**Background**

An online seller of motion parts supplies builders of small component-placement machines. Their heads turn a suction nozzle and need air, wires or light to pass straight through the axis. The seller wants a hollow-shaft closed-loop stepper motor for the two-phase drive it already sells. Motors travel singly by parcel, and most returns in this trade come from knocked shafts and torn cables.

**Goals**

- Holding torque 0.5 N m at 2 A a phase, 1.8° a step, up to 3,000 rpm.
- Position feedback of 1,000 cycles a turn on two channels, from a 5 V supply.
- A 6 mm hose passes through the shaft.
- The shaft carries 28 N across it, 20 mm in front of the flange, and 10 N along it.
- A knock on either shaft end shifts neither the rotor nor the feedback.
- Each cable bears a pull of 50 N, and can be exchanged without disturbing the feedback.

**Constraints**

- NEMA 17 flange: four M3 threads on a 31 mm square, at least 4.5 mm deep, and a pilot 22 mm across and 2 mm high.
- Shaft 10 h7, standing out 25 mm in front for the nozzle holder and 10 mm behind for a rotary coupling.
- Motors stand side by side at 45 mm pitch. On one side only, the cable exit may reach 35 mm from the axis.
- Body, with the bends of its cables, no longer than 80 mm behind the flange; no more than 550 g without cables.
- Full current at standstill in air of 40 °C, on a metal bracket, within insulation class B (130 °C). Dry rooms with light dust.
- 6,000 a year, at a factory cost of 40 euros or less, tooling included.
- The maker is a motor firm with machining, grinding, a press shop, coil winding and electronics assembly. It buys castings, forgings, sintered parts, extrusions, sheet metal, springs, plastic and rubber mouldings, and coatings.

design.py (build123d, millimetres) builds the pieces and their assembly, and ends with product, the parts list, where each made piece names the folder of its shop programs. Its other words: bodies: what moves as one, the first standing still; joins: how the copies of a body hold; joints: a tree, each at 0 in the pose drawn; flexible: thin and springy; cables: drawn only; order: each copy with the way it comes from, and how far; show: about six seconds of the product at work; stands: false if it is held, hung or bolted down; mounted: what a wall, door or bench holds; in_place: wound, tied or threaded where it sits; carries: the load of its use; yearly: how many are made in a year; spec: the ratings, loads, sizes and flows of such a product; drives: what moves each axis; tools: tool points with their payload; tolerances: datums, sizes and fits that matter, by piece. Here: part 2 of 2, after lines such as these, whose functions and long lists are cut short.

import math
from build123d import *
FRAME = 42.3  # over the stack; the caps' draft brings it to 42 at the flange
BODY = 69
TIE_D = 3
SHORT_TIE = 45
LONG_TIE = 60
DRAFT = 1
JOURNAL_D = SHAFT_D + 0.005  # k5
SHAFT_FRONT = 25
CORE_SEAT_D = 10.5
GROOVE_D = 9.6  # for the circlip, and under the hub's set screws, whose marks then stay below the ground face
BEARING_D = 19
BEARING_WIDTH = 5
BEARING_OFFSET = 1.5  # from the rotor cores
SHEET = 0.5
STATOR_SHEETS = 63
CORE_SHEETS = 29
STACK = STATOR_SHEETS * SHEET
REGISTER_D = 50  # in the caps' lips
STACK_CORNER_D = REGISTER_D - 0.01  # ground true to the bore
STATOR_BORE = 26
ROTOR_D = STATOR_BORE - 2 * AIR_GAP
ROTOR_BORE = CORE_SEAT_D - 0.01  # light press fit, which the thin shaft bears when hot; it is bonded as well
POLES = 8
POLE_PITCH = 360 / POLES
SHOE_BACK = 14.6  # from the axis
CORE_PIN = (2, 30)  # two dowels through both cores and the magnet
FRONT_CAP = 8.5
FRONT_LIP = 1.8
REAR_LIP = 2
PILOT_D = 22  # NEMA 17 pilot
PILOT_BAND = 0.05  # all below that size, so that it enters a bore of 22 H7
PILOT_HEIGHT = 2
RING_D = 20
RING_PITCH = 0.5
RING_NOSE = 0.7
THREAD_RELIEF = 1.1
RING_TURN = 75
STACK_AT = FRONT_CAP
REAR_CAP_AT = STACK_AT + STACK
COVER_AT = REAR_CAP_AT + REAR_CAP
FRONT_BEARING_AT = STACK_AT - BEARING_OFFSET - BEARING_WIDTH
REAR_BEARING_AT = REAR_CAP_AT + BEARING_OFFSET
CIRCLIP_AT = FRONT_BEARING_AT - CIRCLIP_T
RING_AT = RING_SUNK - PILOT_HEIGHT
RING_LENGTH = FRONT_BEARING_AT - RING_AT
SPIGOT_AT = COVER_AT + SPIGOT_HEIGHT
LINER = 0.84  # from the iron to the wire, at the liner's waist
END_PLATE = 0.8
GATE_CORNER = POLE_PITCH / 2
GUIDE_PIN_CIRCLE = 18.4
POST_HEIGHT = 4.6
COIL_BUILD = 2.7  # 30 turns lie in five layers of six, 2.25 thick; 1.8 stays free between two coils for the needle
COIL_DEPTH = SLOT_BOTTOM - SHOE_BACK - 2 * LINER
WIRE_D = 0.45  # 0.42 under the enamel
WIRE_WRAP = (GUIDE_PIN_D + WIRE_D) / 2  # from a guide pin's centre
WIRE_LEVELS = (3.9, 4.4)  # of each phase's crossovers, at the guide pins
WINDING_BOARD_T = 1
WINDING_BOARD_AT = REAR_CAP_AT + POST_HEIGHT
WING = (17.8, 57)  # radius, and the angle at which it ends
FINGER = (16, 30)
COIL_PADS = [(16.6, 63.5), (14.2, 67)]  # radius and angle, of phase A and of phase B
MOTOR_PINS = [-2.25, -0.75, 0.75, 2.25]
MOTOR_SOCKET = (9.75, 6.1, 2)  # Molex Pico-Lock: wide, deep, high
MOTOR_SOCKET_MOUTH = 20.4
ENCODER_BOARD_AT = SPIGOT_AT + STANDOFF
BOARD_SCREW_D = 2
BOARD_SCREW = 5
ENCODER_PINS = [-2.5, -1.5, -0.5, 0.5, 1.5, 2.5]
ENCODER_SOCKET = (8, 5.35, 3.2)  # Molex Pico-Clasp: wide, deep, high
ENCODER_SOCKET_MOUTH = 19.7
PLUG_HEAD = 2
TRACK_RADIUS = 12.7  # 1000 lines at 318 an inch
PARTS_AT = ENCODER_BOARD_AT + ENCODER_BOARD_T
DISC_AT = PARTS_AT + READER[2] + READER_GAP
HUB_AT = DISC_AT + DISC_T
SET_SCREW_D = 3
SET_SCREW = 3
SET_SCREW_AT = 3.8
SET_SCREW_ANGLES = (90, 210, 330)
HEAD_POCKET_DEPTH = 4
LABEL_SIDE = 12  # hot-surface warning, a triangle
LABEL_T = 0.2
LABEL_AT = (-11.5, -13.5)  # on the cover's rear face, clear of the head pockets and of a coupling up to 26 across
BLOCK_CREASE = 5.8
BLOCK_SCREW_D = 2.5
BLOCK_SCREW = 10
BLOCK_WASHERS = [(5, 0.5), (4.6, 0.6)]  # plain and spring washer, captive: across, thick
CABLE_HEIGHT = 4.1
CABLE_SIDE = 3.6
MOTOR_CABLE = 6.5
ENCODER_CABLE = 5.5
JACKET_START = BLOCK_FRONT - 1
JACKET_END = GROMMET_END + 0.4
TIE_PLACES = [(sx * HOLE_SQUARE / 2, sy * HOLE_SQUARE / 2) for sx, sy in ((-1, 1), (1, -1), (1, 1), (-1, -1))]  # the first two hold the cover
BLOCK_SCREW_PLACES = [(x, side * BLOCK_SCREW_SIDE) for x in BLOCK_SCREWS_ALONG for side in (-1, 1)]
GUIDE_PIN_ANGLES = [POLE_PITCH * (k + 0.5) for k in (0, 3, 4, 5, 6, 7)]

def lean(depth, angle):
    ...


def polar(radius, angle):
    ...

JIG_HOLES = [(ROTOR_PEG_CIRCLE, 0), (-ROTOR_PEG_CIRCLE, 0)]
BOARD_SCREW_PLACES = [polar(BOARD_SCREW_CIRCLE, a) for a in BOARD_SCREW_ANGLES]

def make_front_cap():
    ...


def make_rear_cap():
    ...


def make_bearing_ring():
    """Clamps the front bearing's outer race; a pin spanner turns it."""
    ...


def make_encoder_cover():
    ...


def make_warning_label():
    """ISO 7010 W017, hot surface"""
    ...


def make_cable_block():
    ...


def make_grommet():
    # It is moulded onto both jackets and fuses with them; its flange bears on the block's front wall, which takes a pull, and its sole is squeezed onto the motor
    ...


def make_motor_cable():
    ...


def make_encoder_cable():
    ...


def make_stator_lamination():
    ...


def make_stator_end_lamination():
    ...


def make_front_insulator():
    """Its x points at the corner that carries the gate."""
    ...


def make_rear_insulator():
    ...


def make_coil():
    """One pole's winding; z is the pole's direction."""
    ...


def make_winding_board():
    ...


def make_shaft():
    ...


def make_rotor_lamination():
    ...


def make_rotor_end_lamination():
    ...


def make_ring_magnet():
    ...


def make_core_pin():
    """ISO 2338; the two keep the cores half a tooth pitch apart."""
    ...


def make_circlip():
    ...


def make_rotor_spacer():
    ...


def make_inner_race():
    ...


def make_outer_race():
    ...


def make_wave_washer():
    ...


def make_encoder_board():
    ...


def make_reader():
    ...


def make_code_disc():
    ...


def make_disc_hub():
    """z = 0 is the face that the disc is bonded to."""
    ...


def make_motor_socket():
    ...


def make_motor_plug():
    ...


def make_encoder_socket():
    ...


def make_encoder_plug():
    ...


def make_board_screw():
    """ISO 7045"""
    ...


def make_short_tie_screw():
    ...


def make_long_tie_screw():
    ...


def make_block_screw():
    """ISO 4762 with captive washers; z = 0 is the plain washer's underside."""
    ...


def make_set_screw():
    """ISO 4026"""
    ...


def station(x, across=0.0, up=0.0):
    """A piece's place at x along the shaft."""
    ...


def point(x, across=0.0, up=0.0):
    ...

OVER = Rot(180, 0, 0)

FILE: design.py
BLOCK_PLACE = Pos(REAR_CAP_AT, 0, FRAME) * Rot(0, DRAFT, 0)
MOTOR_SOCKET_AT = WINDING_BOARD_AT + WINDING_BOARD_T

if __name__ == "__main__":
    stator_sheet, rotor_sheet, rotor_end = make_stator_lamination(), make_rotor_lamination(), make_rotor_end_lamination()
    coil, inner_race, outer_race = make_coil(), make_inner_race(), make_outer_race()
    short_tie, long_tie, board_screw = make_short_tie_screw(), make_long_tie_screw(), make_board_screw()
    set_screw, block_screw, core_pin = make_set_screw(), make_block_screw(), make_core_pin()
    core_places = [[start * Pos(0, 0, k * SHEET) for k in range(CORE_SHEETS)] for start in (station(STACK_AT), station(REAR_CAP_AT) * OVER)]
    assembly = Compound(children=[
        station(0) * make_front_cap(),  # Front cap-1
        station(RING_AT) * Rot(0, 0, RING_TURN) * make_bearing_ring(),  # Bearing ring-1
        *[station(STACK_AT + k * SHEET) * stator_sheet for k in range(STATOR_SHEETS - 1)],  # Stator lamination
        station(REAR_CAP_AT - SHEET) * make_stator_end_lamination(),  # Stator end lamination-1
        station(STACK_AT) * OVER * Rot(0, 0, GATE_CORNER) * make_front_insulator(),  # Front insulator-1
        station(REAR_CAP_AT) * make_rear_insulator(),  # Rear insulator-1
        *[station(STACK_AT + STACK / 2) * Rot(0, 0, k * POLE_PITCH) * Pos(SHOE_BACK + LINER, 0, 0) * Rot(0, 90, 0) * coil for k in range(POLES)],  # Coil
        station(WINDING_BOARD_AT) * make_winding_board(),  # Winding board-1
        station(MOTOR_SOCKET_AT, 0, MOTOR_SOCKET_MOUTH) * make_motor_socket(),  # Motor socket-1
        station(MOTOR_SOCKET_AT, 0, MOTOR_SOCKET_MOUTH) * make_motor_plug(),  # Motor plug-1
        station(REAR_CAP_AT) * make_rear_cap(),  # Rear cap-1
        station(0) * make_shaft(),  # Shaft-1
        *[place * rotor_sheet for core in core_places for place in core[:-1]],  # Rotor lamination
        *[core[-1] * rotor_end for core in core_places],  # Rotor end lamination
        station(STACK_AT + CORE_SHEETS * SHEET) * make_ring_magnet(),  # Ring magnet-1
        *[station(STACK_AT + (STACK - CORE_PIN[1]) / 2, *place) * core_pin for place in JIG_HOLES],  # Core pin
        station(CIRCLIP_AT) * make_circlip(),  # Circlip-1
        station(REAR_CAP_AT) * make_rotor_spacer(),  # Rotor spacer-1
        *[station(x) * inner_race for x in (FRONT_BEARING_AT, REAR_BEARING_AT)],  # Bearing inner race
        *[station(x) * outer_race for x in (FRONT_BEARING_AT, REAR_BEARING_AT)],  # Bearing outer race
        station(REAR_BEARING_AT + BEARING_WIDTH) * make_wave_washer(),  # Wave washer-1
        *[station(SPIGOT_AT, *place) * short_tie for place in TIE_PLACES[2:]],  # Short tie screw
        station(ENCODER_BOARD_AT) * make_encoder_board(),  # Encoder board-1
        station(PARTS_AT, TRACK_RADIUS) * make_reader(),  # Encoder reader-1
        station(PARTS_AT, 0, ENCODER_SOCKET_MOUTH) * make_encoder_socket(),  # Encoder socket-1
        station(PARTS_AT, 0, ENCODER_SOCKET_MOUTH) * make_encoder_plug(),  # Encoder plug-1
        *[station(PARTS_AT, *place) * board_screw for place in BOARD_SCREW_PLACES],  # Board screw
        station(DISC_AT) * make_code_disc(),  # Code disc-1
        station(HUB_AT) * make_disc_hub(),  # Disc hub-1
        *[station(HUB_AT + SET_SCREW_AT) * Rot(0, 0, a) * Pos(GROOVE_D / 2 + SET_SCREW, 0, 0) * Rot(0, 90, 0) * set_screw for a in SET_SCREW_ANGLES],  # Set screw
        station(COVER_AT) * make_encoder_cover(),  # Encoder cover-1
        *[station(BODY - HEAD_POCKET_DEPTH, *place) * long_tie for place in TIE_PLACES[:2]],  # Long tie screw
        station(BODY, *LABEL_AT) * make_warning_label(),  # Warning label-1
        BLOCK_PLACE * make_motor_cable(),  # Motor cable-1
        BLOCK_PLACE * make_encoder_cable(),  # Encoder cable-1
        BLOCK_PLACE * make_grommet(),  # Grommet-1
        BLOCK_PLACE * make_cable_block(),  # Cable block-1
        *[BLOCK_PLACE * Pos(*place, BLOCK_CREASE) * block_screw for place in BLOCK_SCREW_PLACES],  # Block screw
    ])


def copies(name, count, first=1):
    return [f"{name}-{k}" for k in range(first, first + count)]


def made(folder, material, finish, **more):
    return {"folder": folder, "material": material, "finish": finish, **more}


def thread(d, pitch, start, end, male=False):
    return {"male": male, "d": d, "pitch": pitch, "from": list(start), "to": list(end)}


def cable(d, finish, *through):
    return {"d": d, "finish": finish, "through": [["stator", list(at), list(way)] for at, way in through]}


def put(*names, way, travel):
    return {"put": list(names), "from": way, "travel": travel}


def stacked(name, sheets, way):
    return {"group": name, "steps": [{"put": sheets[:1]}, *[put(sheet, way=way, travel=3) for sheet in sheets[1:]]]}


def band(d, z, size, **more):
    """The tolerance of the round face of that diameter, about the piece's axis at z."""
    return {"at": [0, 0, z], "d": d, "size": size, **more}


def cap_fits(register, seat, *more):
    """The register runs true to the bearing seat."""
    return {"features": [band(BEARING_D, seat, "H6"), band(REGISTER_D, register, "H6", position=TURNED_TRUE), *more]}


def round_the_stator(angle, radius, height, sense=1):
    """A point of a wire that runs round the rear coil ends, and its direction."""
    return point(REAR_CAP_AT + height, *polar(radius, angle)), (0, *polar(sense, angle + 90))


def round_a_pin(pin, facing, level):
    """Where a taut wire touches a guide pin, on the side toward facing."""
    (x, y), (dx, dy) = polar(GUIDE_PIN_CIRCLE, pin), polar(WIRE_WRAP, facing)
    return point(REAR_CAP_AT + level, x + dx, y + dy), (0, -dy, dx)


def crossover(start, level):
    """The wire from one coil to the next of its phase, taut round the guide pins, inside the wall."""
    middle, end = start + POLE_PITCH, start + 2 * POLE_PITCH
    way = [round_the_stator(start + 6, COIL_MIDDLE + 0.6, COIL_TOP)]
    for corner, facings in ((middle - POLE_PITCH / 2, (start - 10, middle)), (middle + POLE_PITCH / 2, (middle, end + 10))):
        if corner % 360 in GUIDE_PIN_ANGLES:
            way += [round_a_pin(corner, facing, level) for facing in facings]
        else:  # under the winding board's bare side it bears on the next pole's tab
            way.append(round_the_stator(middle - 14, SHOE_BACK + LINER + 0.6, level))
    return [*way, round_the_stator(end - 6, COIL_MIDDLE + 0.6, COIL_TOP)]


def onto_the_board(phase, side):
    """A coil's end comes over the wing's edge, and is laid on its pad from above."""
    (radius, angle), level = COIL_PADS[phase], POST_HEIGHT + WINDING_BOARD_T + WIRE_D / 2
    edge = (WING[0] - 0.6, WING[1] - 2) if phase == 0 else (FINGER[0] + 0.2, WING[1] - 5)
    return [round_the_stator(90 - side * (90 - a), r, z, side) for r, a, z in ((*edge, level + 0.1), (radius, angle - 2, level + 0.1), (radius, angle + 2, level))]


def coil_ends():
    """Phase A ends at coils 1 and 3, and phase B at coils 2 and 4, so that no crossover passes the socket."""
    rise = POST_HEIGHT + WINDING_BOARD_T / 2 - 0.2
    return [[round_the_stator(0, COIL_MIDDLE, COIL_TOP), *[round_a_pin(GUIDE_PIN_ANGLES[0], facing, rise) for facing in (-10, 55)], *onto_the_board(0, 1)],
            [round_the_stator(96, WING[0], COIL_TOP - 0.2), round_the_stator(124, WING[0], COIL_TOP + 0.1), (round_the_stator(130, WING[0] - 0.2, rise - 0.1)[0], REAR), *onto_the_board(0, -1)],
            *[[round_the_stator(90 - side * 54, COIL_MIDDLE, COIL_TOP, side), *onto_the_board(1, side)] for side in (1, -1)]]


def in_the_block(along, across, up):
    return list((BLOCK_PLACE * Pos(along, across, up)).position)


def dive(x, pin, mouth, height, heading, bend):
    """A lead's last bend, down into its plug."""
    end, (dx, dy) = point(x, pin, mouth + PLUG_HEAD), polar(1, heading)
    return ((x - bend * dx, pin - bend * dy, height), (dx, dy, 0)), (end, (0, 0, -1))


def motor_lead(k, pin):
    """From the jacket's end past the plug, and back to it in a loop that gives slack."""
    (x, y), height = LOOP_CENTRE, LOOP_BOTTOM + k * MOTOR_LEAD
    away = math.hypot(MOTOR_PLUG_X - x, pin - y)
    heading = math.degrees(math.atan2(pin - y, MOTOR_PLUG_X - x) + math.asin(LOOP_RADIUS / away))
    loop = [((x + polar(LOOP_RADIUS, a - 90)[0], y + polar(LOOP_RADIUS, a - 90)[1], height), (*polar(1, a), 0)) for a in (0, 90, heading)]
    start = in_the_block(JACKET_END, -CABLE_SIDE + 0.6 * (-1) ** k, CABLE_HEIGHT + 0.7 * k - 0.2)
    return (start, (1, 0, 0.1 * k)), *loop, *dive(MOTOR_PLUG_X, pin, MOTOR_SOCKET_MOUTH, height, heading, 3.2 * MOTOR_LEAD)


def encoder_lead(k, pin):
    """From the jacket's end past the motor's plug, and under its leads' loop."""
    across, up = CABLE_SIDE + 0.1 + 0.45 * (-1) ** (k // 3 + 1), 0.85 * (k % 3 - 1)
    beside = in_the_block(MOTOR_PLUG_X - REAR_CAP_AT, across + 0.2, CABLE_HEIGHT - 1.45 + up)
    fanned = in_the_block(ENCODER_PLUG_X - REAR_CAP_AT - 5.5, 0.9 * pin + 1.5, CABLE_HEIGHT - 1.5 + 0.7 * up)
    heading = math.degrees(math.atan2(pin - fanned[1], 5.5))
    return ((in_the_block(JACKET_END, across, CABLE_HEIGHT + up), REAR), (beside, REAR), (fanned, (*polar(1, heading), 0)),
            *dive(ENCODER_PLUG_X, pin, ENCODER_SOCKET_MOUTH, LOOP_BOTTOM - 1.3, heading, 3.2 * ENCODER_LEAD))


FRONT, REAR, UP = [-1, 0, 0], [1, 0, 0], [0, 0, 1]
STATOR_STACK = [*copies("Stator lamination", STATOR_SHEETS - 1), "Stator end lamination-1"]
CORES = [[*copies("Rotor lamination", CORE_SHEETS - 1, 1 + k * (CORE_SHEETS - 1)), f"Rotor end lamination-{k + 1}"] for k in range(2)]
COILS = copies("Coil", POLES)
CORE_PINS = copies("Core pin", 2)
JACKETS = ["Motor cable-1", "Encoder cable-1"]
COIL_MIDDLE = SHOE_BACK + LINER + COIL_DEPTH / 2
COIL_TOP = END_PLATE + COIL_BUILD
MOTOR_PLUG_X = MOTOR_SOCKET_AT + MOTOR_SOCKET[2] / 2
ENCODER_PLUG_X = PARTS_AT + ENCODER_SOCKET[2] / 2
TO_DRIVE = (*polar(1, 55), 0)
MOTOR_LEAD = 1
ENCODER_LEAD = 0.8
LOOP_CENTRE = (52, -0.2)
LOOP_RADIUS = 3.5
LOOP_BOTTOM = 46.9
TURNED_TRUE = 0.02  # between faces of one chucking
GROUND_TRUE = 0.008  # between a stack's bore and its outside
STATOR_FITS = {"features": [band(STATOR_BORE, SHEET / 2, "JS5"), band(STACK_CORNER_D, SHEET / 2, [0, 0.01], position=GROUND_TRUE)]}
ROTOR_FITS = {"features": [band(ROTOR_BORE, SHEET / 2, "JS5"), band(ROTOR_D, SHEET / 2, "js5", position=GROUND_TRUE)]}

product = {
    "name": "Hollow-shaft closed-loop stepper motor, NEMA 17",
    "yearly": 6000,
    "pieces": {
        "Front cap": made("front_cap", "aluminium A380", "#1d1e21 paint",
                          threads=[thread(RING_D, RING_PITCH, (0, 0, -PILOT_HEIGHT), (0, 0, FRONT_BEARING_AT - THREAD_RELIEF))]),
        "Bearing ring": made("bearing_ring", "stainless steel 303", "stainless steel", threads=[thread(RING_D, RING_PITCH, (0, 0, 0), (0, 0, RING_LENGTH - RING_NOSE), male=True)]),
        "Stator lamination": made("stator_lamination", "electrical steel M400-50A", "#232224 paint"),
        "Stator end lamination": made("stator_end_lamination", "electrical steel M400-50A", "#232224 paint"),
        "Front insulator": made("front_insulator", "PA6", "white plastic"),
        "Rear insulator": made("rear_insulator", "PA6", "white plastic", set=True),
        "Coil": {"bought": "enamelled copper winding wire 0.42 mm, 155 C, 30 turns, 2 A", "material": "copper", "finish": "copper", "grams": 3.1},
        "Winding board": made("winding_board", "FR4", "green plastic"),
        "Motor socket": {"bought": "Molex Pico-Lock socket 504050-0491, 4 ways, 3 A, 105 C", "material": "PA6", "finish": "black plastic", "grams": 0.2},
        "Motor plug": {"bought": "Molex Pico-Lock plug 504051-0401, 4 ways, 3 A, 105 C", "material": "PA6", "finish": "black plastic", "grams": 0.1},
        "Rear cap": made("rear_cap", "aluminium A380", "#1d1e21 paint"),
        "Shaft": made("shaft", "stainless steel 303", "stainless steel"),
        "Rotor lamination": made("rotor_lamination", "electrical steel M400-50A", "steel"),
        "Rotor end lamination": made("rotor_end_lamination", "electrical steel M400-50A", "steel"),
        "Ring magnet": {"bought": "ring magnet 25 x 10.6 x 2.5 with two holes 2.4, magnetised along, neodymium N35SH, 150 C", "material": "neodymium magnet", "finish": "nickel", "grams": 7.3},  # magnetised in the closed motor
        "Core pin": {"bought": "ISO2338 {}x{}".format(*CORE_PIN), "material": "stainless steel 303", "finish": "stainless steel"},  # non-magnetic
        "Circlip": {"bought": "shaft circlip DIN 471 10 x 1, groove 9.6 x 1.1", "material": "spring steel", "finish": "blackened spring steel", "grams": 0.43},
        "Rotor spacer": made("rotor_spacer", "brass C360", "brass"),
        "Bearing inner race": {"bought": "BEARING 6800"},
        "Bearing outer race": {"bought": "BEARING 6800"},
        "Wave washer": {"bought": "wave spring washer for a 19 mm bearing, 18.6 x 15.3 x 0.25, 3 waves, 1.9 free, 25 N", "material": "spring steel", "finish": "bright steel", "grams": 0.17, "flexible": True},
        "Short tie screw": {"bought": f"ISO4762 M{TIE_D}x{SHORT_TIE}"},
        "Long tie screw": {"bought": f"ISO4762 M{TIE_D}x{LONG_TIE}"},
        "Encoder board": made("encoder_board", "FR4", "green plastic"),
        "Encoder reader": {"bought": "reflective optical encoder chip, 2 channels, 318 lines an inch, gap 0.5 to 1, 5 V, 115 C", "material": "epoxy", "finish": "black plastic", "grams": 0.03},
        "Encoder socket": {"bought": "Molex Pico-Clasp socket 202396-0607, 6 ways, 1 A, 105 C", "material": "PA6", "finish": "white plastic", "grams": 0.1},
        "Encoder plug": {"bought": "Molex Pico-Clasp plug 501330-0600, 6 ways, 1 A, 105 C", "material": "PA6", "finish": "white plastic", "grams": 0.1},
        "Board screw": {"bought": f"ISO7045 M{BOARD_SCREW_D}x{BOARD_SCREW}"},
        "Code disc": {"bought": "reflective code disc 27.5 x 13 x 0.5, 1000 etched lines", "material": "stainless steel 304", "finish": "chrome", "grams": 1.8},
        "Disc hub": made("disc_hub", "aluminium 6061-T6", "aluminium"),
        "Set screw": {"bought": f"ISO4026 M{SET_SCREW_D}x{SET_SCREW}"},
        "Encoder cover": made("encoder_cover", "aluminium A380", "#1d1e21 paint"),
        "Warning label": {"bought": f"hot-surface warning label ISO 7010 W017, triangle {LABEL_SIDE} a side, {LABEL_T} thick, self-adhesive vinyl, 105 C", "material": "PVC", "finish": "yellow plastic", "grams": 0.02},
        "Motor cable": {"bought": "motor cable 4 x 24 AWG, 6.5 across, PVC jacket, 105 C, 1000 long", "material": "PVC", "finish": "#18181a rubber", "grams": 0.4},
        "Encoder cable": {"bought": "encoder cable 3 x 2 x 28 AWG, screened, 5.5 across, PVC jacket, 105 C, 1000 long", "material": "PVC", "finish": "#18181a rubber", "grams": 0.3},
        "Grommet": made("grommet", "TPU", "#18181a rubber"),
        "Cable block": made("cable_block", "PA6-GF30", "#1f2126 plastic"),
        "Block screw": {"bought": f"socket cap screw M{BLOCK_SCREW_D} x {BLOCK_SCREW} with captive plain and spring washer", "material": "steel", "finish": "blackened steel", "grams": 0.7,
                        "threads": [thread(BLOCK_SCREW_D, 0.45, (0, 0, 0), (0, 0, sum(thick for _, thick in BLOCK_WASHERS) - BLOCK_SCREW), male=True)]},
    },
    "bodies": {
        "stator": ["Front cap-1"],
        "rotor": ["Shaft-1", *CORES[0], *CORES[1], "Ring magnet-1", *CORE_PINS, "Circlip-1", "Rotor spacer-1", *copies("Bearing inner race", 2), "Disc hub-1", "Code disc-1", *copies("Set screw", 3)],
    },
    "joins": [
        *[[a, b, "press"] for stack in (STATOR_STACK, *CORES) for a, b in zip(stack, stack[1:])],
        *[[sheet, "Shaft-1", "press"] for sheet in CORES[0][2:] + CORES[1]],  # the first two lie over the relief
        *[["Ring magnet-1", core[-1], "glue"] for core in CORES],
        *[[pin, core[-1], "glue"] for pin in CORE_PINS for core in CORES],
        ["Circlip-1", "Shaft-1", "snap"],  # 9.3 inside when free, it grips its groove
        *[[race, "Shaft-1", "press"] for race in copies("Bearing inner race", 2)],
        *[[winding, former, "tie"] for winding in COILS for former in ("Front insulator-1", "Rear insulator-1")],
        ["Rear insulator-1", "Winding board-1", "stake"],
        ["Motor socket-1", "Winding board-1", "solder"],
        ["Motor plug-1", "Motor socket-1", "press"],
        ["Encoder reader-1", "Encoder board-1", "solder"],
        ["Encoder socket-1", "Encoder board-1", "solder"],
        ["Encoder plug-1", "Encoder socket-1", "press"],
        ["Code disc-1", "Disc hub-1", "glue"],
        ["Warning label-1", "Encoder cover-1", "glue"],
        *[["Grommet-1", jacket, "overmould"] for jacket in JACKETS],
    ],
    # The fits that keep the air gap, the cores' grip and the bearings' clearance, and the NEMA 17 pilot
    "tolerances": {
        "Front cap": cap_fits(FRONT_CAP + FRONT_LIP / 2, FRONT_BEARING_AT + BEARING_WIDTH / 2, band(PILOT_D, -PILOT_HEIGHT / 2, [-PILOT_BAND, 0])),
        "Rear cap": cap_fits(-REAR_LIP / 2, BEARING_OFFSET + BEARING_WIDTH / 2),
        "Stator lamination": STATOR_FITS,
        "Stator end lamination": STATOR_FITS,
        "Rotor lamination": ROTOR_FITS,
        "Rotor end lamination": ROTOR_FITS,
        "Shaft": {"features": [band(CORE_SEAT_D, STACK_AT + STACK / 2, "js5"),
                               *[band(JOURNAL_D, at + BEARING_WIDTH / 2, [-0.004, 0.002]) for at in (FRONT_BEARING_AT, REAR_BEARING_AT)]]},  # 10 k5
    },
    "joints": [{"name": "shaft", "type": "hinge", "on": "stator", "moves": "rotor", "at": point(STACK_AT + STACK / 2), "axis": REAR}],
    "drives": [{"joint": "shaft", "by": ["Coil-1", "Ring magnet-1"], "rated": 0.5, "peak": 0.5, "speed": 18000, "brake": False}],
    "tools": [{"on": "Shaft-1", "at": point(-SHAFT_FRONT), "payload_kg": 2.8}],
    # Rails, all from the drive, which is a box of its own and has the stop button in its supply:
    #   phase A, 12 to 24 V, 2 A: motor cable, red and blue, winding board, coils 3, 5, 7 and 1 in series, wound in alternate senses (1.26 ohm)
    #   phase B, 12 to 24 V, 2 A: motor cable, green and black, winding board, coils 4, 6, 8 and 2 in series, wound in alternate senses (1.26 ohm)
    #   5 V, 0.1 A: encoder cable, red and black, to the reader and the line driver on the encoder board
    #   A+, A-, B+, B- (RS-422): line driver, encoder cable, yellow, green, blue and white, to the drive's counter
    # There is no brake and no fan. Both phases held at 2 A make 13 W when hot: in air of 40 C the case reaches 78 C on a bracket and 100 C alone, the winding 18 K more.
    "cables": [
        cable(MOTOR_CABLE, "#18181a rubber", (in_the_block(JACKET_START, -CABLE_SIDE, CABLE_HEIGHT), (-1, 0, lean(1, DRAFT))), ((15, 3.5, 48.4), (-0.7, 0.7, 0.06)),
              ((8.2, 21, 47.3), (-0.05, 1, -0.2)), ((11, 39, 38.5), (0.25, 0.7, -0.7)), ((18, 54, 16), (0.35, 0.6, -0.7)), ((34, 80, MOTOR_CABLE / 2), TO_DRIVE)),
        cable(ENCODER_CABLE, "#18181a rubber", (in_the_block(JACKET_START, CABLE_SIDE, CABLE_HEIGHT), (-1, 0, lean(1, DRAFT))), ((21, 9, 45.2), (-0.7, 0.7, -0.02)),
              ((15.6, 22, 44.9), (-0.05, 1, -0.15)), ((17.5, 37, 36.5), (0.28, 0.65, -0.68)), ((27, 51, 15), (0.4, 0.55, -0.7)), ((44, 75, ENCODER_CABLE / 2), TO_DRIVE)),
        *[cable(MOTOR_LEAD, f"{colour} plastic", *motor_lead(k, pin)) for k, (pin, colour) in enumerate(zip(MOTOR_PINS[::-1], ("green", "red", "blue", "black")))],
        *[cable(ENCODER_LEAD, f"{colour} plastic", *encoder_lead(k, pin)) for k, (pin, colour) in enumerate(zip(ENCODER_PINS, ("white", "blue", "yellow", "green", "black", "red")))],
        *[cable(WIRE_D, "copper", *crossover(start, level)) for first, level in zip((90, 135), WIRE_LEVELS) for start in range(first, first + 270, 90)],
        *[cable(WIRE_D, "copper", *way) for way in coil_ends()],
    ],
    # The stamping die stacks the sheets
    "order": [
        stacked("front core", CORES[0][::-1], FRONT),
        stacked("rear core", CORES[1][::-1], REAR),
        {"group": "pinned cores", "steps": [  # their bore is honed as one
            {"put": ["@front core"]},
            put(*CORE_PINS, way=REAR, travel=18),
            put("Ring magnet-1", way=REAR, travel=20),
            put("@rear core", way=REAR, travel=18)]},
        {"group": "front end", "steps": [{"put": ["Front cap-1"]}, put("Bearing outer race-1", "Bearing inner race-1", way=FRONT, travel=12)]},  # it slides down to the cap's shoulder
        {"group": "rotor", "steps": [  # for each press the shaft stands with its other end on the anvil
            {"put": ["Shaft-1"]},
            put("@pinned cores", way=REAR, travel=75),  # the teeth are then ground true to the journals
            put("Rotor spacer-1", way=REAR, travel=42),
            put("Bearing inner race-2", "Bearing outer race-2", way=REAR, travel=42),
            put("@front end", way=FRONT, travel=40),  # a sleeve presses on the inner race alone
            put("Circlip-1", way=FRONT, travel=29),
            put("Bearing ring-1", way=FRONT, travel=29)]},
        {"put": ["@rotor"]},
        {"group": "socket board", "steps": [{"put": ["Winding board-1"]}, put("Motor socket-1", way=REAR, travel=8)]},
        {"group": "wound stator", "steps": [
            *stacked("stack", STATOR_STACK[::-1], FRONT)["steps"],
            put("Front insulator-1", way=FRONT, travel=20),
            put("Rear insulator-1", way=REAR, travel=20),
            {"put": COILS, "in_place": "wound"},
            put("@socket board", way=REAR, travel=8)]},
        put("@wound stator", way=REAR, travel=80),
        {"group": "rear end", "steps": [{"put": ["Rear cap-1"]}, put("Wave washer-1", way=FRONT, travel=12)]},  # the seat centres the washer, and grease keeps it there
        put("@rear end", way=REAR, travel=45),
        put(*copies("Short tie screw", 2), way=REAR, travel=50),
        {"group": "reader board", "steps": [{"put": ["Encoder board-1"]}, put("Encoder reader-1", "Encoder socket-1", way=REAR, travel=6)]},
        put("@reader board", way=REAR, travel=30),
        put(*copies("Board screw", 3), way=REAR, travel=12),
        {"group": "code wheel", "steps": [{"put": ["Disc hub-1"]}, put("Code disc-1", way=FRONT, travel=5)]},
        put("@code wheel", way=REAR, travel=36),  # pushed home
        *[put(screw, way=[0, *polar(1, a)], travel=20) for screw, a in zip(copies("Set screw", 3), SET_SCREW_ANGLES)],
        put("Encoder cover-1", way=REAR, travel=34),
        put(*copies("Long tie screw", 2), way=REAR, travel=68),
        put("Warning label-1", way=REAR, travel=15),
        {"group": "cable set", "steps": [{"put": JACKETS}, {"put": ["Grommet-1"], "in_place": "poured"}]},
        put("Motor plug-1", "Encoder plug-1", way=UP, travel=12),
        put("@cable set", way=UP, travel=10),
        put("Cable block-1", way=UP, travel=14),
        put(*copies("Block screw", 4), way=[lean(1, DRAFT), 0, 1], travel=16),
    ],
    "show": [{"move": {"shaft": 90}, "seconds": 0.8}, {"move": {"shaft": 180}, "seconds": 0.8}, {"move": {"shaft": -90}, "seconds": 1.2},
             {"move": {"shaft": 990}, "seconds": 2.2, "steady": True}, {"move": {"shaft": 720}, "seconds": 1}],
    "carries": [{"on": ["Shaft-1"], "newtons": 28}],
    "stands": False,
    "mounted": ["Front cap-1"],
    "spec": {
        "grams": 490,
        "volts": 24,
        "watts": 11,
        "mates": [["Front cap-1", "NEMA 17"]],
        "loads": [{"joint": "shaft", "newton_metres": 0.5}, {"on": "Shaft-1", "newtons": 28, "way": [0, 0, -1], "at": point(-20)}, {"on": "Shaft-1", "newtons": 10, "way": REAR, "at": point(-SHAFT_FRONT)},
                  *[{"on": jacket, "newtons": 50, "way": FRONT} for jacket in JACKETS]],
    },
}
